**Kick-off: two-axis tilt and rotary positioner**

Inspection and assembly shops need to present heavy housings to a measuring head or a fitter from any side without re-clamping. We will build them a floor-standing positioner that tilts and turns a round faceplate. We plan 20 a year, each built to order.

**Work**
- Faceplate 760 mm in diameter; fixtures held by M8 screws at radii from 100 to 300 mm.
- Payload 250 kg, its centre within 150 mm of the tilt axis and 100 mm of the rotary axis.
- Workpieces up to 750 mm across, swinging up to 550 mm from the tilt axis.
- Tilt 105° either side of level at 60°/s; endless rotation at 90°/s.
- Both axes hold their position with the power off.
- The workpiece needs no power, air or signals. No cable may hang in the working space.

**Site**
- Dry indoor hall, inside a fenced cell. A separate cabinet supplies 400 V drives; installed motor power is 2.5 kW.
- Floor area 1,700 x 900 mm, cables included. Moving parts may swing past its front and rear.
- Height at most 1,400 mm at any tilt, without a workpiece.
- Mass at most 900 kg without a workpiece.
- Moved by the customers' trucks, with forks 150 x 60 mm that spread to 1,300 mm over their outer edges. Fixed with M16 floor anchors.

**Our shop**
We are special-machine builders with our own fabrication and machining. We can't keep product-specific tooling beyond drilling jigs and simple fixtures. Two fitters with one hoist assemble each machine.

# The design

**What the drives have to hold**

The payload sets two static torques. At 150 mm from the tilt axis it asks for 250 x 9.81 x 0.15 = 368 N m. With the faceplate upright and the centre 100 mm off, rotation needs 250 x 9.81 x 0.10 = 245 N m. The machine's own moving parts add to the tilt figure, so the layout comes first.

**Two arms and a low face**

I could hang the table from one side. The moving mass is about 670 kg with payload, or 6.6 kN, and its centre would lie 0.53 m from the tilt bearing: 3.5 kN m of overturning moment on one bearing. With a pedestal on each side, each bearing carries about 3.3 kN instead. I choose a U-shaped cradle between two pedestals. One side drives and the other only supports, so there are no two motors to keep in step.

The face lies 67 mm below the tilt axis, so a payload centre may stand up to 217 mm above the face. The axis is 805 mm above the floor and 655 mm above the deck, which clears the 550 mm swing. The arms are 850 mm apart, or 848 mm over the hole plugs in their inner faces.

The beam and its drive then hang below the axis. I estimate 310 N m from the empty cradle. The motor could carry this with the payload, 310 + 368 = 678 N m, but at three quarters of its rating. I put counterweights on the arms: 89 kg at about 0.26 m gives back 227 N m and leaves about 85 N m. The worst static case then stays below about 455 N m, even with both moments taken the same way. Plates and screw-in trim weights let the fitters correct the balance.

**Tilt drive**

A 7.16 N m, 2,000 rpm servo motor drives a 161:1 cycloidal reducer. At 80% efficiency that gives 7.16 x 161 x 0.8 = 922 N m, twice the static load, and 2,000 / 161 = 12.4 rpm, or 74°/s. The reducer is rated at 1,078 N m. Its angular-contact bearings locate the cradle.

Eight M12 screws on 124 mm join the reducer to the arm. At 55 kN each and a friction of 0.15 they hold 8 x 55,000 x 0.15 x 0.062 = 4,090 N m, against a peak of 2,690 N m. The arm plate there is S355, 17 mm thick under the screws after machining from 25 mm.

On the idle side a hollow C45 trunnion carries a 90 x 140 x 24 mm ball bearing. Its outer ring can slide 3 mm either way in the head, so weld tolerance and heat don't load the bearings against each other.

**Bringing two bearings into line**

Bearing seats bored straight into the pedestals would need the whole base on the boring machine, and the cradle could not be lowered between them with its trunnion fitted. I make each bearing head a separate block of 6061-T6, milled from plate. It stands on two shims and is held by four M12 screws, then dowelled. Peak torque puts 2,690 / 0.332 = 8.1 kN on each end of the drive head, shared by two screws. Shims from 0.5 to 1.5 mm set the height and the play of the screws allows for the sideways error, until both bearings are in line within 0.05 mm.

**Rotary drive inside the beam**

A 3.18 N m motor on a 32.54:1 reducer alone would give 83 N m, far below 245. A 17-tooth pinion and a 96-tooth wheel raise the ratio to 183.8:1: 3.18 x 183.8 x 0.8 = 468 N m and 98°/s. They also put the motor 84.75 mm to one side. Its end stays 22 mm above the cover of the hatch that gives access. The reducer is hollow, and a turned pipe keeps grease out of the bore. An aluminium housing carries reducer, gears and motor. It drops into the beam from above with the reducer and wheel in it; the motor follows through the hatch with its pinion.

With the face upright, the payload puts about 2,450 N x 0.285 m = 700 N m on the reducer's main bearings. I must confirm this against the supplier's moment rating.

The faceplate is C45, 39 mm thick. Aluminium would save some 85 kg, but the M8 threads are used over and over and the face must stay flat. It is flame-cut, stress relieved, milled on both sides, ground last and nickel-plated. Fourteen rows of nine M8 holes run from 85 to 341 mm radius. Two aluminium inserts take the places of two more rows.

**Cradle and base**

Castings need patterns, which we can't keep, so both structures are welded, mostly from laser-cut S235. The beam is a box with 6 mm sides and floor and a 15 mm top. At mid-span the hatch and the drive's opening remove most of floor and top, so I count only the two sides, 316 mm deep. With 6.6 kN at the middle of 1.09 m they see 1.8 kN m / 200 cm³ = 9 MPa, against 36 MPa at two million cycles for the poorest weld class of EN 1993-1-9. Bending stress doesn't decide the plate. Both weldments are stress relieved before their seats are machined.

Fork pockets run right through the base, 189 x 128 mm inside and 1,135 mm between centres. Peak tilt torque comes close to what the machine's weight resists, 750 x 9.81 x 0.385 = 2,830 N m, so it has to be anchored.

**Cables across the tilting joint**

Nothing electrical goes to the faceplate, so rotation needs no slip ring. The rotary motor's two cables must still cross 210° of tilt. An outside loop would hang in the working space. I lead them through the hollow trunnion from a drum on its outer end. A loop hidden in the right pedestal gives and takes 147 mm either way. Where the 10 mm power cable moves, it bends at 80 mm or more, 8 diameters. The tilt motor's cables don't move, and their spare length loops outside the left pedestal.

**End of travel**

Software stops at 105°, inductive switches at 106°, and polyurethane buffers meet a dog on the left arm at 113°. I estimate 38 J to absorb and 20 kN at the buffer. The buffer's block bears on a shoulder milled in the head, so its screws don't take that force in shear.

**Assembly and service**

Motors, reducers, bearings, seals, switches, sockets and a lamp are bought. The base is welded, machined and fitted out. The cradle receives its rotary drive, trunnion and drive head on the bench, then the tilt motor, whose brake holds the head still. The hoist lowers it onto the shims, and the idle head slides on from the side. After alignment come dowels, drum, cables, faceplate and weights. An 8 mm pin sets each axis's zero. Tilt motor, cable clamps and rotary motor stay accessible behind screwed covers.

**Check against the brief**

- Faceplate: met, 760 mm, M8 from 85 to 341 mm. The rows are 22.5° apart, but 45° across each insert.
- Payload: drive torques met, 455 of 920 N m and 245 of 465 N m; balance and bearing moment to be confirmed.
- Workpiece: met, 848 mm between arms for 750 mm, with its outline up to 49 mm off centre, and 655 mm to the deck for a swing of 550 mm.
- Tilt: met, ±105°, up to 74°/s for 60°/s. Rotation: met, endless, up to 98°/s for 90°/s.
- Holding without power: each motor has a spring-applied brake, which must hold 455 / 161 = 2.8 N m for tilt and 245 / 183.8 = 1.3 N m for rotation. The supplier has to confirm both ratings; then to be tested with full payload, as are the buffers.
- Cables: met, none in the working space.
- Supply: met, 400 V, 1.5 + 1.0 kW.
- Floor area: met, about 1,505 x 770 mm over the cable loops, of 1,700 x 900 mm. The cradle swings 462 mm to front and rear.
- Height: met, 1,252 of 1,400 mm with the trim weights at their highest.
- Mass: met by estimate, 750 of 900 kg; to be weighed.
- Forks: met, 1,285 of 1,300 mm over centred 150 mm forks. Anchors: met, four 18 mm holes.
- Tooling and labour: jigs and fixtures only, one hoist; met.

Some weak spots stay open. The encoders sit on the motors, so they don't see play in the reducers; positioning accuracy has to be measured against a limit that the buyer has yet to name. An axis that misses it needs an encoder on its output. The cradle passes the heads at 20 mm, and its stop dog at 3 mm; only the fence guards these crushing gaps, and how far from them its door must stand has to be worked out from the stopping time before release. Fitters work inside it, so its door switch takes the torque off both drives and closes both brakes. If shutting the door freed them again, it could catch a fitter still inside, so the safety relay waits for a reset button outside the fence, in sight of the whole cell and out of reach from within. The machine has no eye bolts: even if they were marked for lashing only, someone would hang it from them. The straps run through the fork pockets, too low to keep it from tipping, so it has to stand by itself. About 275 kg of base at 0.16 m and 475 kg above it at 0.80 m put the centre of gravity 0.57 m up. The machine then tips at 0.385 / 0.57 = 0.68 g to front or rear, and at 0.73 / 0.57 = 1.28 g to the sides. Lashing is reckoned for 0.8 g in braking and 0.5 g in bends, so it must travel with its long side along the lorry, as a fork truck sets it down from the lorry's side. It stands on anti-slip mats, and the delivery papers say both. The faceplate has no earth brush, so nobody may weld on it.

design.py (build123d, millimetres) builds the pieces and their assembly, and ends with product, the parts list, where each made piece names the folder of its shop programs. Its other words: bodies: what moves as one, the first standing still; joins: how the copies of a body hold; joints: a tree, each at 0 in the pose drawn; couples: gears, screws, belts and cables; cables: drawn only; order: each copy with the way it comes from, and how far; show: about six seconds of the product at work; carries: the load of its use; yearly: how many are made in a year; spec: the ratings, loads, sizes and flows of such a product; drives: what moves each axis; tools: tool points with their payload; unit: two parts of one bought reducer or screw; tolerances: datums, sizes and fits that matter, by piece. Part 1 of 3:

FILE: design.py
"""Two-axis tilt and rotary positioner for measuring and assembly work: 760 mm faceplate, 250 kg payload."""
import math
from types import SimpleNamespace as Sizes

from build123d import *


# ---------------------------------------------------------------- axes
AXIS_Z = 805                    # tilt axis above the floor
TILT = 45
TILT_RANGE = 105                # either side of level

# ---------------------------------------------------------------- base
HALF_WIDTH, HALF_DEPTH = 730, 385
FOOT_T, BASE_T, DECK_Z = 12, 10, 150
WALL_H = DECK_Z - BASE_T - FOOT_T
FORK_IN, FORK_OUT = 463, 672    # outer faces of a fork pocket
SKIRT_Y, CORNER = 300, 75
CENTRE_FOOT_W = 180
DRAIN_D, DRAIN_WALL = 88.9, 3.2  # 3 inch pipe
ANCHOR_D, ANCHOR_X, ANCHOR_Y = 18, 706, 320  # for M16 floor anchors
BASE_RIB_X = 240

# ---------------------------------------------------------------- pedestals
LEAN = 7                        # outer faces of pedestals and heads
PEDESTAL_X, PEDESTAL_T, PEDESTAL_Y = 545, 12, 180
RIB_X = PEDESTAL_X + PEDESTAL_T
SEAT_Z, TOP_T, TOP_W = 600, 20, 102
SHIM = (100, 26, 1)             # under each end of a head
RIB_TOP = SEAT_Z - SHIM[2] - TOP_T
FITTING_X = 606                 # centre line of everything on a rib
LAMP_Z, BOARD_Z = 480, 261
SQUARE = (30, 36)               # hole pattern of the lamp plate and of the board
LAMP_PLATE, LAMP_CLEAR, LAMP_HOLE = (44, 50, 3), 12.3, 18  # for an M12 panel lamp
SOCKET_Z, SOCKET_CUT, SOCKET_HOLES = (260, 380), (35, 65), (32, 83)  # size 10B bulkhead housings
BATTERY_Z, BATTERY_HOLES, BATTERY_LEAD, EARTH_Z = 490, 64, 12, 185
ROTARY_SOCKET_Z, ROTARY_BATTERY_Z = 495, 350  # on the right pedestal
BOSS, BOSS_Y, BOSS_Z = (50, 30, 20), 88, 440  # carries the clamp at the fixed end of the cable loop
SHEET_T = 2
SIDE_COVER, SIDE_COVER_SCREWS = (6, 570), (100, 320, 520)  # along the slope
GLAND_Y, GLAND_ALONG, GLAND_HOLE, COVER_NOTCH = -75, (242, 214), 16.5, (70, 75)
CABLE_PITCH = 24                # power and encoder cable, side by side

# ---------------------------------------------------------------- heads (x across, y up from the axis, z outward)
HEAD_TOP, HEAD_FOOT = 160, SEAT_Z - AXIS_Z
HEAD_FLANGE, HEAD_RIM, POCKET_DEPTH, POCKET_R = 16, 11, 28, 6
HEAD_POCKETS = ((HEAD_FOOT + HEAD_FLANGE, 43), (102, 146))
HEAD_BOLT_Y, HEAD_BOLT_Z, HEAD_DOWEL_Z = 166, (27, 84), 56
POCKET_HOLE = (-133, 61)
LAND_HOLES = [(y, z) for y in (50, 95) for z in (10, 48)]
WELL_D, HEAD_CLAMP_Y = 190, -155
DRIVE_CHANNEL, IDLE_CHANNEL = Sizes(x=0, width=76, floor=55), Sizes(x=-74, width=40, floor=42)  # cable ways from the well to the foot
TOP_SLOT, TOP_SLOT_L = (586, 642), 196  # cable way in the pedestal top
MOTOR_SEAT, MOTOR_THREAD, PILOT_DEPTH, GREASE_R = 38, 15, 16, 80
IDLE_BORE_DEPTH, IDLE_PLAY, IDLE_THROAT, IDLE_WELL = 30, 0.03, 124, IDLE_CHANNEL.floor
# From 60 deg/s the brake alone stops the loaded cradle within 6 degrees of a switch, short of the buffer.
STOP_R, STOP_ANGLE, SWITCH_ANGLE = 165, TILT_RANGE + 8, TILT_RANGE + 1
DOG = (40, 70, 17)              # along its track, across it, and out of the arm
BUFFER = (50, DOG[1], 15)       # in the same order
STOP_L, STOP_SUNK, STOP_PLAY, STOP_HOLES, STOP_CBORE, STOP_THREAD = 40, 8, 0.1, 40, (14, 8.5), 21
STOP_T = STOP_SUNK + DOG[2]
SWITCH_R, SWITCH_LEAD = 147, DOG[0] / 2 + 3  # a switch trips as the dog's edge comes within 3 of its centre
SWITCH_L, SWITCH_PROUD, SWITCH_SEAT, SWITCH_WELL = 50, 1, 25, 26  # set by its thread to 2 from the dog
ZERO_R, ZERO_DEPTH, ZERO_GUIDE, ZERO_WELL = 140, 12, 25, 12  # an 8 mm pin through the drive head into the dog sets the tilt's zero
COVER_X, COVER_HALF, COVER_TOP, COVER_BOTTOM = 752, 160, 147, -180
COVER_R, COVER_GAP, COVER_TABS = 2, 0.8, (46, 24)
COVER_SCREW_X, COVER_SCREW_ALONG, ACCESS_D = 135, (601, 913), 11
VENT, VENT_PITCH, VENT_ROWS = (140, 6), 24, 7
IDLE_COVER_W, IDLE_COVER, IDLE_SCREW_X, IDLE_SCREW_ALONG = 230, (596, 920), 103, (615, 905)

# ---------------------------------------------------------------- cradle (x along the axis, y across, z normal to the face)
ARM_IN, ARM_OUT, CRADLE_HALF, SKIN_T = 425, 525, 165, 6
INSIDE_W = 2 * (CRADLE_HALF - SKIN_T)
BEAM_Z, BEAM_T, ARM_TOP, HEEL_Z = -115, 15, 130, -295
KEEL_HALF, BELLY_ANGLE, BELLY_R = 150, 20, 9
KEEL_Z = HEEL_Z - (ARM_OUT - KEEL_HALF) * math.tan(math.radians(BELLY_ANGLE))
OUTER_FOOT = HEEL_Z + SKIN_T
HATCH, HATCH_R, HATCH_COVER = (210, 270), 20, (264, 304)
HATCH_SCREWS = [(x, y) for x in (-120, 120) for y in (-135, 0, 135)]
BULKHEAD_X, BULKHEAD_FOOT, BULKHEAD_WINDOW = 200, -402, (240, 170)
PIVOT_X, PIVOT_T, PIVOT_RECESS, PIVOT_PILOT = 451, 25, 6, 180
PIVOT_SPOT, PIVOT_SPOT_D = 2, 216  # spot face that takes out the pull of the welds
PIVOT_FLOOR = PIVOT_T - PIVOT_SPOT - PIVOT_RECESS
PIVOT_FACE = PIVOT_X + PIVOT_FLOOR
PIVOT_PCD, PIVOT_BOLTS, PLUG_D = 124, 8, 22
PIVOT_DOWEL_R, PIVOT_FOOT, ARM_HOLE = 78, -165, 252
TOOLING_D, BEAM_TOOLING, PIVOT_TOOLING = 6.8, (350, 250), (270, 200)  # hold the plates for milling
SEAT_L, SEAT_H, SEAT_LIP = 360, 40, 12
SEAT_HOLES, SEAT_HOLE_Z = (-36, -12, 12, 36), 7
SEAM_Z, SEAM_W, SEAM_DEPTH = 20, 1, 0.5  # across each end of a seat

# ---------------------------------------------------------------- counterweights
ARM_W, ARM_MID = ARM_OUT - ARM_IN, (ARM_OUT + ARM_IN) / 2
WEIGHT_L, WEIGHT_EDGE, WEIGHT_COUNT = 320, 1.5, 5
BASE_WEIGHT_T, WEIGHT_T, CLAMP_WEIGHT_T = 15, 20, 35
STACK_Z = ARM_TOP + SEAT_H
CLAMP_WEIGHT_Z = STACK_Z + BASE_WEIGHT_T + WEIGHT_COUNT * WEIGHT_T
BLOCK_Z = CLAMP_WEIGHT_Z + CLAMP_WEIGHT_T
BLOCK_L, BLOCK_T, BLOCK_Y, BLOCK_SCREWS, BLOCK_CBORE = 140, 25, 75, (60, 100), (11, 7)
BLOCK_SHIFT = 7                 # large and small holes stand in pairs, so far to either side of one pattern
BLOCK_PINS, BLOCK_END_D, BLOCK_END_SMALL, BLOCK_END_DEPTH = 86, 12, 4, 10
BLOCK_SMALL_HOLES = [(-30, 0), (0, 62), (30, 0), (0, -62)]
TIE_HOLE, TIE_CBORE = 17.5, (26, 17)  # a plate more or less takes tie screws 20 longer or shorter
PIN_D, PIN_H, PIN_STUD, COLLAR_D, COLLAR_H = 42, 80, 18, 50, 22
PIN_GROOVE, PIN_KEY, PIN_KEY_DEPTH, PIN_DRILL = 40, 6, 8, 12

# ---------------------------------------------------------------- faceplate (z = 0 on the face)
FACE_Z, FACE_D, FACE_T, FACE_EDGE = -67, 760, 39, 2
FACE_WEB, FACE_HUB_D, FACE_RELIEF_D, FACE_PILOT = 26, 202, 310, 6  # the relief only clears the gear housing's flange and screws
CAP_D, CAP_T = 150, 8
CAP_CORD, CAP_GROOVE_W, CAP_GROOVE_H, CAP_LEAD, CAP_LEAD_ANGLE = 1.5, 2, 1.35, 1.5, 30  # 10% squeeze
FACE_WELL_D, FACE_WELL, FACE_BORE, FACE_PCD, FACE_BOLTS = 140, 19, 84, 118, 9
ROW_COUNT, ROW_FIRST, ROW_PITCH, ROW_HOLES, ROW_THREAD, ROW_DRILL = 16, 85, 32, 9, 11, 15
INSERT, INSERT_R, INSERT_AT, INSERT_CBORE, INSERT_PLAY = (38, 80, 18), 4, 350, (24, 13), 0.1
TABLE_ZERO = (INSERT_AT, 28)    # under one insert: an 8 mm pin through faceplate and beam sets the rotation's zero

# ---------------------------------------------------------------- drives
TILT_REDUCER = Sizes(length=92, body=208, flange=244, flange_z=(-52, -77), pcd=226, bolts=12, hole=11, output=PIVOT_PILOT,
                     out_pcd=PIVOT_PCD, out_bolts=PIVOT_BOLTS, out_thread=(12, 22), dowel=(PIVOT_DOWEL_R, 90), bore=38, bearing=(168, 194, 11),
                     front=46, disc_t=13, disc_bore=42, rear=17, pins=40, pin_r=88, pin_d=6, throw=1.5, crank_r=46, cam=36,
                     planet_z=(-25, -33), sun=18, ratio=161, port=(0, 0))
TURN_REDUCER = Sizes(length=68, body=182, flange=222, flange_z=(-25, -45), pcd=204, bolts=12, hole=9, output=156,
                     out_pcd=FACE_PCD, out_bolts=FACE_BOLTS, out_thread=(10, 16), dowel=(FACE_PCD / 2, 20), bore=64, bearing=(146, 170, 9),
                     front=25, disc_t=10, disc_bore=58, rear=11, pins=52, pin_r=78, pin_d=4.5, throw=1, crank_r=55, cam=26,
                     planet_z=(-59, -66), sun=68, ratio=32.54, port=(FACE_PCD / 2, 100))
TILT_MOTOR = Sizes(flange=130, flange_t=12, spigot=110, spigot_h=6, pcd=145, hole=9, shaft=22, shaft_l=55, key=(8, 14, 12, 48), rotor=72, seal=(22, 35, 7))
TURN_MOTOR = Sizes(flange=80, flange_t=8, spigot=70, spigot_h=3, pcd=90, hole=6.6, shaft=19, shaft_l=35, key=(6, 12, 7, 29), rotor=42, seal=(19, 32, 7))
MOTOR_L, HOUSING_L, WINDING_L = 163, 140, 105
INPUT_SLEEVE = 36               # the motor alone carries the tilt input gear, which runs clear of the reducer's bore
POWER_PLUG = Sizes(x=14, z=-128, thread=23, d=28, length=38, cable=10)
SIGNAL_PLUG = Sizes(x=-14, z=-152, thread=17, d=21, length=36, cable=8)
PLUG_STAND, ELBOW, NOSE = 28, 22, 10
IDLE_BEARING, WHEEL_BEARING, PINION_BEARING = (90, 140, 24), (70, 90, 10), (35, 55, 10)
TRUNNION_FIT, PINION_FIT = 0.02, 0.01  # oversize of the journals, m5 and k5
TRUNNION_PLAY = 0.1             # of its pilot
PINION_CLIP = (33, 40.5, 1.5)   # DIN 471: groove, outside, thickness
LOCK_NUT, NUT_PITCH, NUT_RELIEF = (90, 120, 18), 2, (87, 4)  # KMK 18
TRUNNION_FLANGE, TRUNNION_D, TRUNNION_SHOULDER, TRUNNION_L, TRUNNION_BORE = 20, 100, 80, 122, 66
TRUNNION_WINDOW, TRUNNION_WINDOW_Z = 40, 42
SLEEVE_PLAY, SLEEVE_BORE, SLEEVE_L, SLEEVE_PROUD = 0.4, 36, 26, 2  # a motor plug passes it
DRUM = Sizes(barrel=150, wall=4, flange=180, flange_t=3, height=23, hub=92, bore=60, spigot_l=8, pcd=78, bolts=4, thread=12,
             guide_r=39, gate=70, solid=(-10, 100), cables=(17, 7))  # cables: heights of the power and the encoder cable
MODULE, WHEEL_TEETH, PINION_TEETH, BACKLASH = 1.5, 96, 17, 0.06
GEAR_CENTRES = MODULE * (WHEEL_TEETH + PINION_TEETH) / 2
WHEEL_T, WHEEL_BORE, WHEEL_PCD, WHEEL_BOLTS, WHEEL_Z, WHEEL_BEARING_Z = 14, 76, 92, 6, -79, -101  # z from the reducer's output
PINION = Sizes(gap=5, collar=41, collar_l=7, journal_l=23, hub=30, hub_l=32.5, lead=(0.75, 1.3), neck=21, teeth_z=46, length=63, bore_l=30, relief=4)
HOUSING_Z = BEAM_Z - 1          # spot face on the beam
OUTPUT_Z = FACE_Z - FACE_T + FACE_PILOT
HOUSING = Sizes(flange=294, flange_t=12, pilot=256, play=0.15, pilot_l=16, body=254, length=130, pcd=276, bolts=12, mouth=226,
                seat=OUTPUT_Z + TURN_REDUCER.flange_z[1] - HOUSING_Z, floor=OUTPUT_Z + WHEEL_BEARING_Z - HOUSING_Z,
                relief=84, throat=54, end_play=1, pinion_seat=23, seal_seat=36, pinion_well=42, pinion_depth=76)
SPOT_FACE_D, HOUSING_CLAMP = 298, (-5, -68)
HOUSING_GREASE, GREASE_WAY = [(-66, 0)], 16  # each reducer has one port behind it and one in its output flange, so grease is pumped right through
OIL_SEAL, PINION_SEAL = (50, 68, 8), (PINION.hub, 47, 7)
PIPE = Sizes(d=50, bore=42, length=150, flange=80, flange_t=6, pcd=67, bolts=4, groove_z=-8)
CORD, GROOVE_W, GROOVE_H = 2, 2.7, 1.5  # O-rings
CLAMP, CLAMP_GRIP = (44, 24, 40, 26), 0.6  # width, length, height, height of the cables; squeeze of a cable
CLAMP_TUBE, CLAMP_WASHER = (6.4, 10), (6.4, 18, 1.6)  # the screw clamps through steel
BOARD, BOARD_T, SPACER_L = (80, 90), 1.6, 15
BOARD_SUPPLY, BOARD_LAMP, BOARD_SWITCHES = (0, -35), (0, 35), ((20, 35), (-20, 35))  # headers

# ---------------------------------------------------------------- shop standards
LEAD = 1                        # lead-in of bores and spigots
PLAY = 0.04                     # of a pilot, taken off the shaft
DOWEL_D, DOWEL_CLEAR = 8, 8.3   # H7 where an m6 dowel is driven in; where one clocks a pilot
PITCH = {4: 0.7, 5: 0.8, 6: 1, 8: 1.25, 10: 1.5, 12: 1.75, 16: 2}
TAP_DRILL = {4: 3.3, 5: 4.2, 6: 5, 8: 6.8, 10: 8.5, 12: 10.2, 16: 14}
CLEAR = {4: 4.5, 5: 5.5, 6: 6.6, 8: 9, 10: 11, 12: 13.5}
CAP_HEAD = {4: (7, 3), 5: (8.5, 4), 6: (10, 5), 8: (13, 6), 10: (16, 8), 12: (18, 10), 16: (24, 14)}  # ISO 4762: head, key
BUTTON_HEAD = {4: (7.6, 2.2, 2.5), 5: (9.5, 2.75, 3)}  # ISO 7380: head, height, key
UP, DOWN = (Align.CENTER, Align.CENTER, Align.MIN), (Align.CENTER, Align.CENTER, Align.MAX)
CUT = Mode.SUBTRACT


def sin(angle):
    return math.sin(math.radians(angle))


def cos(angle):
    return math.cos(math.radians(angle))


def tan(angle):
    return math.tan(math.radians(angle))


def circle_of(pcd, count, start=0):
    """Points of a bolt circle."""
    return [(pcd / 2 * cos(start + 360 * k / count), pcd / 2 * sin(start + 360 * k / count)) for k in range(count)]


def polar(r, angle):
    return (r * cos(angle), r * sin(angle))


def corners(size, centre=(0, 0)):
    """Points of a rectangular hole pattern."""
    return [(centre[0] + i * size[0] / 2, centre[1] + j * size[1] / 2) for i in (-1, 1) for j in (-1, 1)]


def outer_x(z):
    """The leaning outer face of pedestal and head at height z."""
    return HALF_WIDTH - (z - FOOT_T) * tan(LEAN)


def head_thickness(y):
    return outer_x(AXIS_Z + y) - PEDESTAL_X


def bore(plane, points, d, depth):
    """Plain holes that go into the plane."""
    with Locations(plane), Locations(*points):
        Cylinder(d / 2, depth, align=DOWN, mode=CUT)


def tapped(plane, points, d, depth):
    """Blind threads, drilled three pitches deeper."""
    bore(plane, points, d, depth)
    bore(plane, points, TAP_DRILL[d], depth + 3 * PITCH[d])


def seat(plane, point, d, depth, lead=LEAD):
    """A bore with its lead-in."""
    bore(plane, [point], d, depth)
    with Locations(plane), Locations(point):
        Cone(d / 2, d / 2 + lead, lead, align=DOWN, mode=CUT)


def top(z):
    return Plane.XY.offset(z)


def bottom(z):
    """A face that looks down; x stays, y is turned round."""
    return Plane((0, 0, z), x_dir=(1, 0, 0), z_dir=(0, 0, -1))


def section(points):
    """Half section (r, z) of a round piece."""
    with BuildSketch(Plane.XZ) as sketch:
        with BuildLine():
            Polyline(*points, close=True)
        make_face()
    return sketch.sketch


def outline(points, plane=Plane.XY, radius=0):
    with BuildSketch(plane) as sketch:
        with BuildLine():
            Polyline(*points, close=True)
        make_face()
        if radius:
            fillet(sketch.vertices(), radius)
    return sketch.sketch


def folded(points, thickness, radius, plane):
    """Section of a bent sheet, from its centre line."""
    with BuildSketch(plane) as sketch:
        with BuildLine():
            FilletPolyline(*points, radius=radius + thickness / 2)
        trace(line_width=thickness)
    return sketch.sketch


def gear_outline(teeth):
    """Involute spur gear, 20 degrees, with a tooth on +x."""
    pitch = MODULE * teeth / 2
    base, root, tip = pitch * cos(20), pitch - 1.25 * MODULE, pitch + MODULE
    involute = lambda r: math.degrees(math.tan(math.acos(base / r)) - math.acos(base / r))
    half = lambda r: math.degrees((math.pi * MODULE / 2 - BACKLASH) / (2 * pitch)) + involute(pitch) - involute(max(r, base))
    at = lambda r, angle: (r * cos(angle), r * sin(angle))
    radii = (max(root, base), pitch, tip)
    step = 360 / teeth
    with BuildLine() as tooth:
        for side in (-1, 1):
            ThreePointArc(*(at(r, side * half(r)) for r in radii))
            if root < base:
                Line(at(root, side * half(root)), at(base, side * half(base)))
        ThreePointArc(at(tip, -half(tip)), at(tip, 0), at(tip, half(tip)))
        ThreePointArc(at(root, half(root)), at(root, step / 2), at(root, step - half(root)))
    with BuildSketch() as sketch:
        make_face([edge.rotate(Axis.Z, k * step) for k in range(teeth) for edge in tooth.edges()])
    return sketch.sketch


# ================================================================ base weldment
def make_foot_plate():
    """Floor of a fork pocket; x = 0 on the pocket's inner face."""
    half = [(-CORNER, -SKIRT_Y), (0, -SKIRT_Y - CORNER), (0, -HALF_DEPTH), (HALF_WIDTH - FORK_IN, -HALF_DEPTH)]
    with BuildPart() as part:
        extrude(outline(half + [(x, -y) for x, y in reversed(half)]), FOOT_T, dir=(0, 0, 1))
        bore(top(FOOT_T), [(ANCHOR_X - FORK_IN, y) for y in (-ANCHOR_Y, ANCHOR_Y)], ANCHOR_D, FOOT_T)
    return part.part


def make_centre_foot():
    with BuildPart() as part:
        with BuildSketch():
            Rectangle(CENTRE_FOOT_W, 2 * SKIRT_Y)
            Circle(DRAIN_D / 2 - DRAIN_WALL, mode=CUT)
        extrude(amount=FOOT_T)
    return part.part


def make_deck():
    quarter = [(FORK_IN - CORNER, -SKIRT_Y), (FORK_IN, -SKIRT_Y - CORNER), (FORK_IN, -HALF_DEPTH), (FORK_OUT, -HALF_DEPTH)]
    half = quarter + [(x, -y) for x, y in reversed(quarter)]
    with BuildPart() as part:
        extrude(outline(half + [(-x, -y) for x, y in half]), BASE_T, dir=(0, 0, 1))
        bore(top(BASE_T), [(0, 0)], DRAIN_D - 2 * DRAIN_WALL, BASE_T)
    return part.part


def base_web(length):
    """An upright web between foot plates and deck."""
    with BuildPart() as part:
        with BuildSketch():
            Rectangle(length, WALL_H, align=(Align.CENTER, Align.MIN))
        extrude(amount=BASE_T)
    return part.part


def make_pocket_wall():
    return base_web(2 * HALF_DEPTH)


def make_base_rib():
    return base_web(2 * (SKIRT_Y - BASE_T))


def make_skirt():
    return base_web(2 * FORK_IN)


def make_toe_gusset():
    with BuildPart() as part:
        extrude(outline([(0, 0), (HALF_WIDTH - FORK_OUT, 0), (2, DECK_Z - FOOT_T), (0, DECK_Z - FOOT_T)]), BASE_T, dir=(0, 0, 1))
    return part.part


def make_drain_pipe():
    with BuildPart() as part:
        with BuildSketch():
            Circle(DRAIN_D / 2)
            Circle(DRAIN_D / 2 - DRAIN_WALL, mode=CUT)
        extrude(amount=WALL_H)
    return part.part


# ================================================================ pedestals
def make_pedestal_plate():
    high = RIB_TOP + TOP_T - DECK_Z - 1  # clear of the machined seat
    with BuildPart() as part:
        extrude(outline([(-HALF_DEPTH, 0), (HALF_DEPTH, 0), (PEDESTAL_Y, high), (-PEDESTAL_Y, high)]), PEDESTAL_T, dir=(0, 0, 1))
    return part.part


# A rib has x = 0 on the pedestal plate and y = 0 on the floor.
RIB_MID = FITTING_X - RIB_X
RIB_OUTLINE = [(0, DECK_Z), (FORK_OUT - RIB_X, DECK_Z), (FORK_OUT - RIB_X, FOOT_T), (HALF_WIDTH - RIB_X, FOOT_T), (outer_x(RIB_TOP) - RIB_X, RIB_TOP), (0, RIB_TOP)]
RIB_EDGE = Plane((HALF_WIDTH - RIB_X, FOOT_T, PEDESTAL_T / 2), x_dir=(-sin(LEAN), cos(LEAN), 0), z_dir=(cos(LEAN), sin(LEAN), 0))
EDGE_THREAD = 11
LAMP_SCREWS, BOARD_SCREWS = corners(SQUARE, (RIB_MID, LAMP_Z)), corners(SQUARE, (RIB_MID, BOARD_Z))


def socket_screws(sockets, battery):
    return [p for z in sockets for p in corners(SOCKET_HOLES, (RIB_MID, z))] + [(RIB_MID, battery + s * BATTERY_HOLES / 2) for s in (-1, 1)]


SOCKET_SCREWS, ROTARY_SOCKET_SCREWS = socket_screws(SOCKET_Z, BATTERY_Z), socket_screws([ROTARY_SOCKET_Z], ROTARY_BATTERY_Z)


def rib_blank():
    """What all four ribs share: the threads of the side cover."""
    with BuildPart() as part:
        extrude(outline(RIB_OUTLINE), PEDESTAL_T, dir=(0, 0, 1))
        tapped(RIB_EDGE, [(along, 0) for along in SIDE_COVER_SCREWS], 5, EDGE_THREAD)
    return part.part


def make_pedestal_rib():
    with BuildPart() as part:
        add(rib_blank())
        bore(top(PEDESTAL_T), LAMP_SCREWS, 4, PEDESTAL_T)
    return part.part


def make_lamp_rib():
    with BuildPart() as part:
        add(make_pedestal_rib())
        bore(top(PEDESTAL_T), [(RIB_MID, LAMP_Z)], LAMP_HOLE, PEDESTAL_T)
        bore(top(PEDESTAL_T), BOARD_SCREWS, CLEAR[4], PEDESTAL_T)
    return part.part


def rear_rib(sockets, battery):
    """Carries the sockets of one axis and the battery of its encoder"""
    with BuildPart() as part:
        add(rib_blank())
        with BuildSketch():
            with Locations(*[(RIB_MID, z) for z in sockets]):
                RectangleRounded(*SOCKET_CUT, 3)
        extrude(amount=PEDESTAL_T, mode=CUT)
        bore(top(PEDESTAL_T), socket_screws(sockets, battery), 4, PEDESTAL_T)
        bore(top(PEDESTAL_T), [(RIB_MID, battery)], BATTERY_LEAD, PEDESTAL_T)
    return part.part


def make_socket_rib():
    """Rear rib of the drive side, with the earth screw"""
    with BuildPart() as part:
        add(rear_rib(SOCKET_Z, BATTERY_Z))
        bore(top(PEDESTAL_T), [(RIB_MID, EARTH_Z)], 6, PEDESTAL_T)
    return part.part


def make_rotary_rib():
    """Rear rib of the idle side: the rotary axis plugs in here, so no cable crosses a fork pocket"""
    return rear_rib([ROTARY_SOCKET_Z], ROTARY_BATTERY_Z)


BOSS_THREAD = 12


def make_clamp_boss():
    """Brings the cable clamp into the plane of the drum"""
    with BuildPart() as part:
        Box(*BOSS, align=UP)
        tapped(top(BOSS[2]), [(0, 0)], 6, BOSS_THREAD)
    return part.part


TOP_BOLTS = [(z - PEDESTAL_T, y) for y in (-HEAD_BOLT_Y, HEAD_BOLT_Y) for z in HEAD_BOLT_Z]
TOP_DOWELS = [(HEAD_DOWEL_Z - PEDESTAL_T, y) for y in (-HEAD_BOLT_Y, HEAD_BOLT_Y)]


def make_pedestal_top():
    with BuildPart() as part:
        with BuildSketch():
            Rectangle(TOP_W, 2 * PEDESTAL_Y, align=(Align.MIN, Align.CENTER))
            with Locations((sum(TOP_SLOT) / 2 - RIB_X, 0)):
                RectangleRounded(TOP_SLOT[1] - TOP_SLOT[0], TOP_SLOT_L, 8, mode=CUT)
        extrude(amount=TOP_T)
        bore(top(TOP_T), TOP_BOLTS, 12, TOP_T)
        bore(top(TOP_T), TOP_DOWELS, DOWEL_D, TOP_T)
    return part.part


def make_head_shim():
    """Picked from 0.5 to 1.5 thick until both bearings stand in line within 0.05"""
    with BuildPart() as part:
        with BuildSketch():
            with Locations((TOP_W / 2, 0)):
                RectangleRounded(*SHIM[:2], 2)
            with Locations(*[(z - PEDESTAL_T, 0) for z in HEAD_BOLT_Z]):
                Circle(CLEAR[12] / 2, mode=CUT)
            with Locations((HEAD_DOWEL_Z - PEDESTAL_T, 0)):
                Circle(CLEAR[10] / 2, mode=CUT)
        extrude(amount=SHIM[2])
    return part.part


# Covers on a leaning face have y along the slope, from the foot plate up.
SIDE_SCREWS = [(s * (PEDESTAL_Y - PEDESTAL_T / 2), along) for s in (-1, 1) for along in SIDE_COVER_SCREWS]
GLANDS = [(-GLAND_Y + s * CABLE_PITCH / 2, along) for s, along in zip((-1, 1), GLAND_ALONG)]
IDLE_SCREWS = [(s * IDLE_SCREW_X, along) for s in (-1, 1) for along in IDLE_SCREW_ALONG]
COVER_SCREWS = [(s * COVER_SCREW_X, along) for s in (-1, 1) for along in COVER_SCREW_ALONG]


def flat_cover(width, span, screws):
    with BuildPart() as part:
        with BuildSketch():
            with Locations((0, sum(span) / 2)):
                RectangleRounded(width, span[1] - span[0], 4)
            with Locations(*screws):
                Circle(CLEAR[5] / 2, mode=CUT)
        extrude(amount=SHEET_T)
    return part.part


def make_side_cover():
    return flat_cover(2 * PEDESTAL_Y, SIDE_COVER, SIDE_SCREWS)


def make_gland_cover():
    with BuildPart() as part:
        add(make_side_cover())
        with BuildSketch():
            with Locations(*GLANDS):
                Circle(GLAND_HOLE / 2)
            with Locations((-GLAND_Y, 0)):
                RectangleRounded(COVER_NOTCH[0], 2 * COVER_NOTCH[1], 15)
        extrude(amount=SHEET_T, mode=CUT)
    return part.part


def make_idle_cover():
    return flat_cover(IDLE_COVER_W, IDLE_COVER, IDLE_SCREWS)


def make_lamp_plate():
    with BuildPart() as part:
        with BuildSketch():
            RectangleRounded(*LAMP_PLATE[:2], 2)
            Circle(LAMP_CLEAR / 2, mode=CUT)
            with Locations(*corners(SQUARE)):
                Circle(CLEAR[4] / 2, mode=CUT)
        extrude(amount=LAMP_PLATE[2])
    return part.part


# ================================================================ heads
HEAD_SLOPE = Plane((0, FOOT_T - AXIS_Z, HALF_WIDTH - PEDESTAL_X), x_dir=(1, 0, 0), z_dir=(0, sin(LEAN), cos(LEAN)))
HEAD_UNDER = Plane((0, HEAD_FOOT, 0), x_dir=(1, 0, 0), z_dir=(0, -1, 0))
HEAD_BOLTS = [(x, z) for x in (-HEAD_BOLT_Y, HEAD_BOLT_Y) for z in HEAD_BOLT_Z]
HEAD_DOWELS = [(x, HEAD_DOWEL_Z) for x in (-HEAD_BOLT_Y, HEAD_BOLT_Y)]
HEAD_MAX = head_thickness(HEAD_FOOT)


def pocket_outline(low, high):
    """A side pocket of a head, as (y, z)."""
    return [(low, HEAD_RIM), (high, HEAD_RIM), (high, head_thickness(high) - HEAD_RIM), (low, head_thickness(low) - HEAD_RIM)]


def on_track(angle, r, ahead):
    """A point at radius r of the dog's track, so far ahead of where the dog stands at that tilt."""
    return (r * sin(angle) + ahead * cos(angle), r * cos(angle) - ahead * sin(angle))


def stop_pocket(side):
    """Outline of the pocket in which a stop block bears against a shoulder."""
    along, across = (STOP_L + STOP_PLAY) / 2, DOG[1] / 2 + POCKET_R
    points = [on_track(STOP_ANGLE, STOP_R + i * across, STOP_AHEAD + j * along) for i, j in ((-1, -1), (1, -1), (1, 1), (-1, 1))]
    return [(side * x, y) for x, y in points]


STOP_AHEAD = DOG[0] / 2 + BUFFER[0] + STOP_L / 2
STOP_SCREWS = [(s * x, y) for s in (-1, 1) for x, y in (on_track(STOP_ANGLE, STOP_R + k * STOP_HOLES / 2, STOP_AHEAD) for k in (-1, 1))]
SWITCHES = [(s * x, y) for s in (-1, 1) for x, y in [on_track(SWITCH_ANGLE, SWITCH_R, SWITCH_LEAD)]]
TILT_CASE_SCREWS = circle_of(TILT_REDUCER.pcd, TILT_REDUCER.bolts, TILT)
TILT_MOTOR_SCREWS = circle_of(TILT_MOTOR.pcd, 4, 45)
HEAD_GREASE = [(0, GREASE_R)]  # the outlet, at the top, where the air leaves


def head_blank(well_floor, channel):
    """Outer shape of both heads, with the well and the cable channel in the leaning face."""
    with BuildPart() as part:
        extrude(outline([(HEAD_FOOT, 0), (HEAD_TOP, 0), (HEAD_TOP, head_thickness(HEAD_TOP)), (HEAD_FOOT, HEAD_MAX)], Plane.YZ), PEDESTAL_Y, both=True)
        for side in (-1, 1):
            for low, high in HEAD_POCKETS:
                extrude(outline(pocket_outline(low, high), Plane.YZ.offset(side * PEDESTAL_Y), POCKET_R), POCKET_DEPTH, dir=(-side, 0, 0), mode=CUT)
            floor = Plane((side * (PEDESTAL_Y - POCKET_DEPTH), *POCKET_HOLE), z_dir=(side, 0, 0))
            tapped(floor, [(0, 0)], 6, 10)
        bore(HEAD_UNDER, HEAD_BOLTS, CLEAR[12], HEAD_FLANGE)
        bore(HEAD_UNDER, HEAD_DOWELS, DOWEL_D, HEAD_FLANGE)
        bore(top(HEAD_MAX), [(0, 0)], WELL_D, HEAD_MAX - well_floor)
        with Locations((channel.x, HEAD_FOOT / 2, channel.floor)):
            Box(channel.width, -HEAD_FOOT, HEAD_MAX, align=UP, mode=CUT)
    return part.part


def make_drive_head():
    with BuildPart() as part:
        add(head_blank(MOTOR_SEAT, DRIVE_CHANNEL))
        tapped(top(DRIVE_CHANNEL.floor), [(0, HEAD_CLAMP_Y)], 6, 15)
        seat(bottom(0), (0, 0), TILT_REDUCER.body, PILOT_DEPTH)
        bore(top(MOTOR_SEAT), [(0, 0)], TILT_MOTOR.spigot, MOTOR_SEAT)  # 130 mm servo flange
        bore(top(MOTOR_SEAT), [(0, 0)], TILT_MOTOR.spigot + 2 * GROOVE_W, GROOVE_H)
        tapped(top(MOTOR_SEAT), TILT_MOTOR_SCREWS, 8, MOTOR_THREAD)  # blind, for the grease lies behind them
        bore(top(MOTOR_SEAT), HEAD_GREASE, 8, MOTOR_SEAT)  # M8 x 1
        tapped(bottom(0), [(x, -y) for x, y in TILT_CASE_SCREWS], 10, 23)
        for side in (-1, 1):
            extrude(outline(stop_pocket(side), radius=POCKET_R), STOP_SUNK, dir=(0, 0, 1), mode=CUT)
        tapped(bottom(STOP_SUNK), [(x, -y) for x, y in STOP_SCREWS], 8, STOP_THREAD)
        bore(top(HEAD_MAX), [(0, ZERO_R)], DOWEL_D, HEAD_MAX)
        bore(top(HEAD_MAX), [(0, ZERO_R)], ZERO_WELL, HEAD_MAX - ZERO_GUIDE)
        bore(top(HEAD_MAX), SWITCHES, 12, HEAD_MAX)  # M12 x 1
        bore(top(HEAD_MAX), SWITCHES, SWITCH_WELL, HEAD_MAX - SWITCH_SEAT)
        tapped(HEAD_SLOPE, COVER_SCREWS, 5, 13)
        tapped(Plane.YZ.offset(PEDESTAL_Y), LAND_HOLES, 4, 10)
    return part.part


def make_idle_head():
    with BuildPart() as part:
        add(head_blank(IDLE_WELL, IDLE_CHANNEL))
        seat(bottom(0), (0, 0), IDLE_BEARING[1] + IDLE_PLAY, IDLE_BORE_DEPTH)  # G7: the bearing floats in it
        bore(bottom(0), [(0, 0)], IDLE_THROAT, IDLE_WELL)
        tapped(HEAD_SLOPE, IDLE_SCREWS, 5, 13)
    return part.part


def cover_depth(y):
    """From the outside of the drive cover to the head's leaning face."""
    return COVER_X - outer_x(AXIS_Z + y)


COVER_ZONE = COVER_R + SHEET_T
COVER_SLOPE = Plane((0, FOOT_T - AXIS_Z, COVER_X - HALF_WIDTH), x_dir=(-1, 0, 0), z_dir=(0, sin(LEAN), -cos(LEAN)))
VENTS = [(0, (k - VENT_ROWS // 2) * VENT_PITCH) for k in range(VENT_ROWS)]
ACCESS_Y = FOOT_T - AXIS_Z + COVER_SCREW_ALONG[1] / cos(LEAN) + (COVER_X - HALF_WIDTH) * tan(LEAN)


def cover_line():
    """Centre line (y, z) of the drive cover, from the upper tab round the panel to the lower one."""
    mid, upper, lower = SHEET_T / 2, COVER_TOP - SHEET_T / 2, COVER_BOTTOM + SHEET_T / 2
    on_head = lambda y: (y, cover_depth(y) - mid / cos(LEAN))
    return [on_head(upper - COVER_TABS[0]), on_head(upper), (upper, mid), (lower, mid), on_head(lower), on_head(lower - COVER_TABS[1])]


def make_drive_cover():
    """One folded tray; z = 0 is its outside."""
    half, mid = COVER_HALF - SHEET_T, SHEET_T / 2
    with BuildPart() as part:
        extrude(folded(cover_line(), SHEET_T, COVER_R, Plane.YZ), half - COVER_GAP, both=True)
        with Locations(*[(s * COVER_HALF, 0, 0) for s in (-1, 1)]):
            Box(2 * COVER_ZONE, 4 * COVER_HALF, COVER_ZONE + SHEET_T, align=UP, mode=CUT)  # corner reliefs
        sides = [(-half - mid, COVER_ZONE + SHEET_T), (-half - mid, mid), (half + mid, mid), (half + mid, COVER_ZONE + SHEET_T)]
        extrude(folded(sides, SHEET_T, COVER_R, Plane.XZ.offset(-COVER_BOTTOM - COVER_ZONE)), COVER_TOP - COVER_BOTTOM - 2 * COVER_ZONE, dir=(0, 1, 0))
        cheek = [(COVER_BOTTOM, COVER_ZONE + SHEET_T), (COVER_TOP, COVER_ZONE + SHEET_T), (COVER_TOP, cover_depth(COVER_TOP) - 1), (COVER_BOTTOM, cover_depth(COVER_BOTTOM) - 1)]
        for side in (-1, 1):
            extrude(outline(cheek, Plane.YZ.offset(side * half)), SHEET_T, dir=(side, 0, 0))
        with BuildSketch():
            with Locations(*VENTS):
                SlotOverall(*VENT)
            with Locations(*[(s * COVER_SCREW_X, ACCESS_Y) for s in (-1, 1)]):
                Circle(ACCESS_D / 2)  # for the driver
        extrude(amount=SHEET_T, mode=CUT)
        bore(COVER_SLOPE.offset(SHEET_T + 1), COVER_SCREWS, CLEAR[5], SHEET_T + 2)
    return part.part


def make_stop_block():
    """Carries a buffer on its -x face, and bears with the other on the shoulder of its pocket"""
    with BuildPart() as part:
        Box(STOP_L, DOG[1], STOP_T, align=UP)
        holes = [(0, s * STOP_HOLES / 2) for s in (-1, 1)]
        bore(top(STOP_T), holes, CLEAR[8], STOP_T)
        bore(top(STOP_T), holes, *STOP_CBORE)
    return part.part


def make_stop_dog():
    """Welded to the outer face of the left weight seat; it trips a limit switch, then meets a buffer"""
    with BuildPart() as part:
        Box(*DOG, align=UP)
        bore(top(DOG[2]), [(0, ZERO_R - STOP_R)], DOWEL_D, ZERO_DEPTH)
    return part.part


def make_buffer():
    """Takes the loaded cradle at full speed (38 J) with the motor still at rated torque: 17 of travel, 20 kN, 3300 N m"""
    with BuildPart() as part:
        Box(*BUFFER, align=UP)
    return part.part


# ================================================================ cradle weldment
PIVOT_SCREWS = circle_of(PIVOT_PCD, PIVOT_BOLTS)
HOUSING_SCREWS = circle_of(HOUSING.pcd, HOUSING.bolts, 15)
BEAM_DOWEL = (0, HOUSING.pcd / 2)


def make_cradle_side():
    half = [(KEEL_HALF, KEEL_Z), (ARM_OUT, HEEL_Z), (ARM_OUT, ARM_TOP), (ARM_IN, ARM_TOP), (ARM_IN, BEAM_Z)]
    with BuildPart() as part:
        with BuildSketch() as sketch:
            add(outline(half + [(-x, y) for x, y in reversed(half)]))
            fillet(sketch.vertices().group_by(Axis.Y)[0], BELLY_R + SKIN_T)
        extrude(amount=SKIN_T, dir=(0, 0, 1))
    return part.part


def make_beam_top():
    with BuildPart() as part:
        Box(2 * PIVOT_X, INSIDE_W, BEAM_T, align=DOWN)
        bore(top(0), [(0, 0)], SPOT_FACE_D, BEAM_Z - HOUSING_Z)
        seat(top(HOUSING_Z - BEAM_Z), (0, 0), HOUSING.pilot, BEAM_T)
        bore(top(0), HOUSING_SCREWS, 8, BEAM_T)
        bore(top(0), [BEAM_DOWEL, TABLE_ZERO], DOWEL_D, BEAM_T)
        bore(top(0), corners(BEAM_TOOLING), TOOLING_D, BEAM_T)
    return part.part


def belly_line():
    """Centre line (x, z) of the belly; z = 0 is the outside of its flat."""
    mid = SKIN_T / 2
    half = [(KEEL_HALF - mid * tan(BELLY_ANGLE / 2), mid), (ARM_OUT - mid * sin(BELLY_ANGLE), HEEL_Z - KEEL_Z + mid * cos(BELLY_ANGLE))]
    return [(-x, z) for x, z in reversed(half)] + half


def make_belly():
    with BuildPart() as part:
        extrude(folded(belly_line(), SKIN_T, BELLY_R, Plane.XZ), INSIDE_W / 2, both=True)
        with BuildSketch():
            RectangleRounded(*HATCH, HATCH_R)
        extrude(amount=SKIN_T, mode=CUT)
        bore(top(SKIN_T), HATCH_SCREWS, 5, SKIN_T)
    return part.part


def make_hatch_cover():
    return flat_cover(HATCH_COVER[0], (-HATCH_COVER[1] / 2, HATCH_COVER[1] / 2), HATCH_SCREWS)


def arm_plate(low, high, thickness):
    """A plate between the cradle's sides, with y = 0 on the tilt axis."""
    with BuildPart() as part:
        with Locations((0, (low + high) / 2)):
            Box(INSIDE_W, high - low, thickness, align=UP)
    return part.part


def make_bulkhead():
    """Stiffens the beam beside the rotary drive"""
    high = BEAM_Z - BEAM_T - BULKHEAD_FOOT
    with BuildPart() as part:
        with BuildSketch():
            Rectangle(INSIDE_W, high)
            RectangleRounded(*BULKHEAD_WINDOW, 30, mode=CUT)
        extrude(amount=SKIN_T)
    return part.part


def make_inner_plate():
    with BuildPart() as part:
        add(arm_plate(BEAM_Z, ARM_TOP, SKIN_T))
        bore(top(SKIN_T), PIVOT_SCREWS, PLUG_D, SKIN_T)
    return part.part


def make_drive_inner_plate():
    """The left inner plate, with the way to the tilt reducer's grease inlet"""
    with BuildPart() as part:
        add(make_inner_plate())
        bore(top(SKIN_T), [(0, 0)], PLUG_D, SKIN_T)
    return part.part


def make_outer_plate():
    with BuildPart() as part:
        add(arm_plate(OUTER_FOOT, ARM_TOP, SKIN_T))
        bore(top(SKIN_T), [(0, 0)], ARM_HOLE, SKIN_T)
    return part.part


def make_pivot_plate():
    """Takes the reducer's output or the trunnion"""
    with BuildPart() as part:
        add(arm_plate(PIVOT_FOOT, ARM_TOP, PIVOT_T))
        bore(top(PIVOT_T), [(0, 0)], PIVOT_SPOT_D, PIVOT_SPOT)
        seat(top(PIVOT_T - PIVOT_SPOT), (0, 0), PIVOT_PILOT, PIVOT_RECESS, LEAD / 2)
        bore(top(PIVOT_FLOOR), PIVOT_SCREWS, CLEAR[12], PIVOT_FLOOR)
        seat(top(PIVOT_FLOOR), (0, PIVOT_DOWEL_R), DOWEL_CLEAR, PIVOT_FLOOR)
        bore(top(PIVOT_FLOOR), [(0, 0)], GREASE_WAY, PIVOT_FLOOR)
        bore(top(PIVOT_T), corners(PIVOT_TOOLING), TOOLING_D, PIVOT_T)
    return part.part


TIES = [(0, -BLOCK_Y), (0, BLOCK_Y)]
SEAT_THREAD, SEAT_SPAN = 14, 2 * CRADLE_HALF + 1


def end_face(side, half_length, z):
    return Plane((0, side * half_length, z), x_dir=(1, 0, 0), z_dir=(0, side, 0))


def make_weight_seat():
    """Caps an arm, with a lip over each side."""
    with BuildPart() as part:
        with Locations((0, 0, SEAT_H)):
            Box(ARM_W, SEAT_L, SEAT_H + SEAT_LIP, align=DOWN)
        Box(ARM_W, SEAT_SPAN, SEAT_LIP, align=DOWN, mode=CUT)
        bore(top(SEAT_H), TIES, 16, SEAT_H)
        for side in (-1, 1):
            tapped(end_face(side, SEAT_L / 2, SEAT_HOLE_Z), [(x, 0) for x in SEAT_HOLES], 8, SEAT_THREAD)
            with Locations(end_face(side, SEAT_L / 2, SEAM_Z)):
                Box(ARM_W, SEAM_W, SEAM_DEPTH, align=DOWN, mode=CUT)
    return part.part


# ================================================================ counterweights
BLOCK_SCREW_POINTS, BLOCK_SPARE_POINTS = corners(BLOCK_SCREWS, (BLOCK_SHIFT, 0)), corners(BLOCK_SCREWS, (-BLOCK_SHIFT, 0))
BLOCK_END_HOLES = {d: [(shift + s * BLOCK_SCREWS[0] / 2, 0) for s in (-1, 1)] for d, shift in ((BLOCK_END_D, -BLOCK_SHIFT), (BLOCK_END_SMALL, BLOCK_SHIFT))}
CLAMP_WEIGHT_SCREWS = [(x, y + tie[1]) for tie in TIES for x, y in BLOCK_SCREW_POINTS]
PIN_HOLES = [(0, s * BLOCK_PINS / 2) for s in (-1, 1)]


def weight_bar(length, thickness):
    with BuildPart() as part:
        Box(ARM_W, length, thickness, align=UP)
        chamfer(part.edges().filter_by(Plane.XY), WEIGHT_EDGE)
    return part.part


def stack_plate(thickness):
    with BuildPart() as part:
        add(weight_bar(WEIGHT_L, thickness))
        bore(top(thickness), TIES, TIE_HOLE, thickness)
    return part.part


def make_base_weight():
    return stack_plate(BASE_WEIGHT_T)


def make_weight_plate():
    return stack_plate(WEIGHT_T)


def make_clamp_weight():
    with BuildPart() as part:
        add(stack_plate(CLAMP_WEIGHT_T))
        bore(top(CLAMP_WEIGHT_T), TIES, *TIE_CBORE)
        tapped(top(CLAMP_WEIGHT_T), CLAMP_WEIGHT_SCREWS, 6, 15)
    return part.part


def make_top_block():
    with BuildPart() as part:
        add(weight_bar(BLOCK_L, BLOCK_T))
        bore(top(BLOCK_T), BLOCK_SCREW_POINTS, CLEAR[6], BLOCK_T)
        bore(top(BLOCK_T), BLOCK_SCREW_POINTS, *BLOCK_CBORE)
        tapped(top(BLOCK_T), BLOCK_SMALL_HOLES + BLOCK_SPARE_POINTS, 5, 10)
        for d, points in BLOCK_END_HOLES.items():
            bore(end_face(-1, BLOCK_L / 2, BLOCK_T / 2), points, d, BLOCK_END_DEPTH)
    return part.part


def make_pin_block():
    """The front top block, tapped for the trim weights."""
    with BuildPart() as part:
        add(make_top_block())
        bore(top(BLOCK_T), PIN_HOLES, 12, BLOCK_T)
    return part.part


STUD = [(4.5, -PIN_STUD), (6, -PIN_STUD + 1.5), (6, -4), (4.7, -4), (4.7, 0)]  # M12 with its relief


def pin_profile(collar):
    r = PIN_D / 2
    foot = [(COLLAR_D / 2 - LEAD, 0), (COLLAR_D / 2, LEAD), (COLLAR_D / 2, COLLAR_H - LEAD), (COLLAR_D / 2 - LEAD, COLLAR_H), (r, COLLAR_H)] if collar else [(r - LEAD, 0), (r, LEAD)]
    return foot + [(r, PIN_GROOVE - 1), (r - 1, PIN_GROOVE - 1), (r - 1, PIN_GROOVE + 1), (r, PIN_GROOVE + 1), (r, PIN_H - LEAD), (r - LEAD, PIN_H)]


def trim_weight(collar):
    with BuildPart() as part:
        revolve(section([(0, -PIN_STUD), *STUD, *pin_profile(collar), (0, PIN_H)]), Axis.Z)
        bore(top(PIN_H), [(0, 0)], PIN_KEY, PIN_DRILL)
        add(hex_socket(PIN_H, PIN_KEY, PIN_KEY_DEPTH), mode=CUT)
    return part.part


def make_trim_pin():
    return trim_weight(False)


def make_collar_pin():
    return trim_weight(True)


# ================================================================ idle pivot
NUT_THREAD = TRUNNION_SHOULDER + IDLE_BEARING[2] + NUT_RELIEF[1] / 2  # where the M90 x 2 begins
TRUNNION_SIDE = Plane((0, -TRUNNION_D / 2, TRUNNION_WINDOW_Z), z_dir=(0, -1, 0))
DRUM_SCREWS = circle_of(DRUM.pcd, DRUM.bolts, 45)
DRUM_R = (DRUM.barrel + POWER_PLUG.cable) / 2  # of the wound cables
DRUM_GUIDE = polar(DRUM_R - DRUM.guide_r, DRUM.gate)


def trunnion_profile():
    pilot, journal, screw = (PIVOT_PILOT - TRUNNION_PLAY) / 2, (IDLE_BEARING[0] + TRUNNION_FIT) / 2, LOCK_NUT[0] / 2
    return [(pilot - LEAD, 0), (pilot, LEAD), (pilot, TRUNNION_FLANGE), (TRUNNION_D / 2, TRUNNION_FLANGE), (TRUNNION_D / 2, TRUNNION_SHOULDER),
            (journal, TRUNNION_SHOULDER), (journal, NUT_THREAD - NUT_RELIEF[1]), (NUT_RELIEF[0] / 2, NUT_THREAD - NUT_RELIEF[1]), (NUT_RELIEF[0] / 2, NUT_THREAD),
            (screw, NUT_THREAD), (screw, TRUNNION_L - 1.5), (screw - 1.5, TRUNNION_L)]


def make_trunnion():
    r = TRUNNION_BORE / 2
    with BuildPart() as part:
        revolve(section([(r, 0), *trunnion_profile(), (r + LEAD, TRUNNION_L), (r, TRUNNION_L - LEAD)]), Axis.Z)
        bore(top(TRUNNION_FLANGE), PIVOT_SCREWS, 12, TRUNNION_FLANGE)
        bore(top(TRUNNION_FLANGE), [(0, PIVOT_DOWEL_R)], DOWEL_D, TRUNNION_FLANGE)
        bore(TRUNNION_SIDE, [(0, 0)], TRUNNION_WINDOW, TRUNNION_D / 2)  # cables leave here
        tapped(top(TRUNNION_L), DRUM_SCREWS, 4, DRUM.thread)
    return part.part


def make_cable_sleeve():
    """Keeps the cables off the edges of the trunnion's window."""
    with BuildPart() as part:
        add(ring(SLEEVE_BORE, TRUNNION_WINDOW - SLEEVE_PLAY, SLEEVE_L, -SLEEVE_L))
        fillet(part.edges().filter_by(GeomType.CIRCLE).group_by(SortBy.RADIUS)[0], 1)
    return part.part


def drum_groove(plug, z):
    """Half a ring that leads one cable from the drum's bore to its barrel, and grips it."""
    width = plug.cable - CLAMP_GRIP
    with BuildSketch(top(z)) as sketch:
        with Locations(DRUM_GUIDE):
            Circle(DRUM.guide_r + width / 2)
            Circle(DRUM.guide_r - width / 2, mode=CUT)
        Rectangle(DRUM.flange, DRUM.flange, rotation=DRUM.gate, align=(Align.CENTER, Align.MAX), mode=Mode.INTERSECT)
    return sketch.sketch

def make_cable_drum():
    """Turns with the trunnion, and winds both cables of the rotary axis up from a loop that hangs in the pedestal; +x points to the trunnion's window."""
    d = DRUM
    with BuildPart() as part:
        spigot = (TRUNNION_BORE - SLEEVE_PLAY) / 2
        revolve(section([(d.bore / 2, -d.spigot_l), (spigot - LEAD, -d.spigot_l), (spigot, LEAD - d.spigot_l), (spigot, 0), (d.flange / 2, 0), (d.flange / 2, d.flange_t),
                         (d.barrel / 2, d.flange_t), (d.barrel / 2, d.height), (d.bore / 2, d.height)]), Axis.Z)
        with BuildSketch(top(d.flange_t)):  # hollow, but for the sector of the groove
            Circle(d.barrel / 2 - d.wall)
            Circle(d.hub / 2, mode=CUT)
            add(outline([(0, 0), polar(d.flange, d.solid[0]), polar(d.flange, sum(d.solid) / 2), polar(d.flange, d.solid[1])]), mode=CUT)
        extrude(amount=d.height, mode=CUT)
        for plug, z in zip((POWER_PLUG, SIGNAL_PLUG), d.cables):
            extrude(drum_groove(plug, z - plug.cable / 2), d.height, dir=(0, 0, 1), mode=CUT)
        bore(top(d.height), DRUM_SCREWS, CLEAR[4], d.height)
    return part.part


def make_drum_cheek():
    """Shuts the drum's groove, and keeps the cables on its barrel."""
    with BuildPart() as part:
        with BuildSketch():
            Circle(DRUM.flange / 2)
            with Locations(*DRUM_SCREWS):
                Circle(CLEAR[4] / 2, mode=CUT)
        extrude(amount=SHEET_T)
    return part.part


# ================================================================ rotary drive
TURN_CASE_SCREWS = circle_of(TURN_REDUCER.pcd, TURN_REDUCER.bolts, 15)
TURN_MOTOR_SCREWS = [(GEAR_CENTRES + x, y) for x, y in circle_of(TURN_MOTOR.pcd, 4, 45)]
WHEEL_SCREWS, PIPE_SCREWS = circle_of(WHEEL_PCD, WHEEL_BOLTS), circle_of(PIPE.pcd, PIPE.bolts, 45)


def housing_outside():
    h, pilot = HOUSING, (HOUSING.pilot - HOUSING.play) / 2
    return [(h.body / 2 - LEAD, -h.length), (h.body / 2, -h.length + LEAD), (h.body / 2, -h.pilot_l - LEAD), (pilot, -h.pilot_l), (pilot, 0),
            (h.flange / 2, 0), (h.flange / 2, h.flange_t - LEAD), (h.flange / 2 - LEAD, h.flange_t)]


def housing_inside():
    h, pilot, ring = HOUSING, TURN_REDUCER.body / 2, WHEEL_BEARING[1] / 2
    shoulder = h.floor - WHEEL_BEARING[2] - h.end_play  # the reducer locates the shaft, so the bearing's outer ring floats
    return [(h.mouth / 2 + LEAD, h.flange_t), (h.mouth / 2, h.flange_t - LEAD), (h.mouth / 2, h.seat), (pilot + LEAD, h.seat), (pilot, h.seat - 2 * LEAD), (pilot, h.floor),
            (ring + LEAD, h.floor), (ring, h.floor - LEAD), (ring, shoulder), (h.relief / 2, shoulder), (h.relief / 2, shoulder - 3), (h.throat / 2, shoulder - 3)]


def seal_seat():
    h, r = HOUSING, OIL_SEAL[1] / 2
    return [(h.throat / 2, OIL_SEAL[2] - h.length), (r, OIL_SEAL[2] - h.length), (r, LEAD - h.length), (r + LEAD / 2, -h.length)]


def make_gear_housing():
    """Carries reducer, gear stage and motor as one greased unit; z = 0 under its flange."""
    h, under, pinion = HOUSING, bottom(-HOUSING.length), (GEAR_CENTRES, 0)
    with BuildPart() as part:
        revolve(section(housing_outside() + housing_inside() + seal_seat()), Axis.Z)
        bore(top(h.flange_t), HOUSING_SCREWS, CLEAR[8], h.flange_t)
        bore(top(h.flange_t), [(h.pcd / 2, 0)], DOWEL_CLEAR, h.flange_t)
        tapped(top(h.seat), TURN_CASE_SCREWS, 8, 18)
        bore(under, [pinion], TURN_MOTOR.spigot + 2 * GROOVE_W, GROOVE_H)
        bore(under, [pinion], TURN_MOTOR.spigot, TURN_MOTOR.spigot_h + 1)  # 80 mm servo flange
        seat(under.offset(-TURN_MOTOR.spigot_h - 1), pinion, PINION_BEARING[1], h.pinion_seat - TURN_MOTOR.spigot_h - 1)
        seat(under.offset(-h.pinion_seat), pinion, PINION_SEAL[1], h.seal_seat - h.pinion_seat)
        bore(under, [pinion], h.pinion_well, h.pinion_depth)
        tapped(bottom(-h.length), [(HOUSING_CLAMP[0], -HOUSING_CLAMP[1])], 6, 15)
        tapped(under, TURN_MOTOR_SCREWS, 6, 15)
        bore(under, HOUSING_GREASE, 8, 12)  # M8 x 1
        bore(under, HOUSING_GREASE, 7, h.length + h.floor)
    return part.part


def make_centre_wheel():
    with BuildPart() as part:
        extrude(gear_outline(WHEEL_TEETH), WHEEL_T, dir=(0, 0, 1))
        seat(top(WHEEL_T), (0, 0), WHEEL_BORE, WHEEL_T)
        bore(top(WHEEL_T), WHEEL_SCREWS, CLEAR[5], WHEEL_T)
    return part.part


def pinion_profile():
    p, journal, clip = PINION, (PINION_BEARING[0] + PINION_FIT) / 2, PINION.collar_l + PINION_BEARING[2]
    return [(p.collar / 2, 0), (p.collar / 2, p.collar_l), (journal, p.collar_l), (journal, clip), (PINION_CLIP[0] / 2, clip),
            (PINION_CLIP[0] / 2, clip + PINION_CLIP[2] + 0.1), (journal, clip + PINION_CLIP[2] + 0.1), (journal, p.journal_l - LEAD), (journal - LEAD, p.journal_l),
            (p.hub / 2, p.journal_l), (p.hub / 2, p.hub_l - p.lead[1]), (p.hub / 2 - p.lead[0], p.hub_l), (p.neck / 2, p.hub_l), (p.neck / 2, p.teeth_z)]


def make_pinion():
    """Keyed on the motor's shaft and drawn on by a screw; a shaft seal runs on its ground hub."""
    p, r, key = PINION, TURN_MOTOR.shaft / 2, TURN_MOTOR.key
    with BuildPart() as part:
        revolve(section([(0, 0), *pinion_profile(), (0, p.teeth_z)]), Axis.Z)
        extrude(top(p.teeth_z) * gear_outline(PINION_TEETH), p.length - p.teeth_z, dir=(0, 0, 1))
        seat(bottom(0), (0, 0), 2 * r, p.bore_l)
        bore(top(p.bore_l), [(0, 0)], 2 * key[1] + 1, p.relief)  # the broach runs out here
        bore(top(p.length), [(0, 0)], CLEAR[6], p.length)
        Box(key[1] + 0.3, key[0], p.bore_l - p.relief, align=(Align.MIN, Align.CENTER, Align.MIN), mode=CUT)
    return part.part


def pipe_profile():
    p, r = PIPE, (PIPE.d - PLAY) / 2
    return [(r - LEAD, -p.length), (r, 3 * LEAD - p.length), (r, p.groove_z - GROOVE_W / 2), (p.d / 2 - GROOVE_H, p.groove_z - GROOVE_W / 2),
            (p.d / 2 - GROOVE_H, p.groove_z + GROOVE_W / 2), (r, p.groove_z + GROOVE_W / 2), (r, 0), (p.flange / 2, 0), (p.flange / 2, p.flange_t)]


def make_centre_pipe():
    """Keeps the grease out of the through bore."""
    with BuildPart() as part:
        revolve(section([(PIPE.bore / 2, -PIPE.length), *pipe_profile(), (PIPE.bore / 2, PIPE.flange_t)]), Axis.Z)
        bore(top(PIPE.flange_t), PIPE_SCREWS, CLEAR[4], PIPE.flange_t)
    return part.part


# ================================================================ faceplate
ROW_ANGLES = [360 * k / ROW_COUNT for k in range(ROW_COUNT) if k % (ROW_COUNT // 2)]  # the inserts take two places
ROW_RADII = [ROW_FIRST + k * ROW_PITCH for k in range(ROW_HOLES)]
FIXTURE_HOLES = [(r * cos(a), r * sin(a)) for a in ROW_ANGLES for r in ROW_RADII]
OUTER_HOLES = FIXTURE_HOLES[ROW_HOLES - 1::ROW_HOLES]
INSERTS = circle_of(2 * INSERT_AT, 2)
FACE_SCREWS, FACE_DOWEL = circle_of(FACE_PCD, FACE_BOLTS), circle_of(FACE_PCD, 1, TURN_REDUCER.dowel[1])
FACE_GREASE = [polar(*TURN_REDUCER.port)]
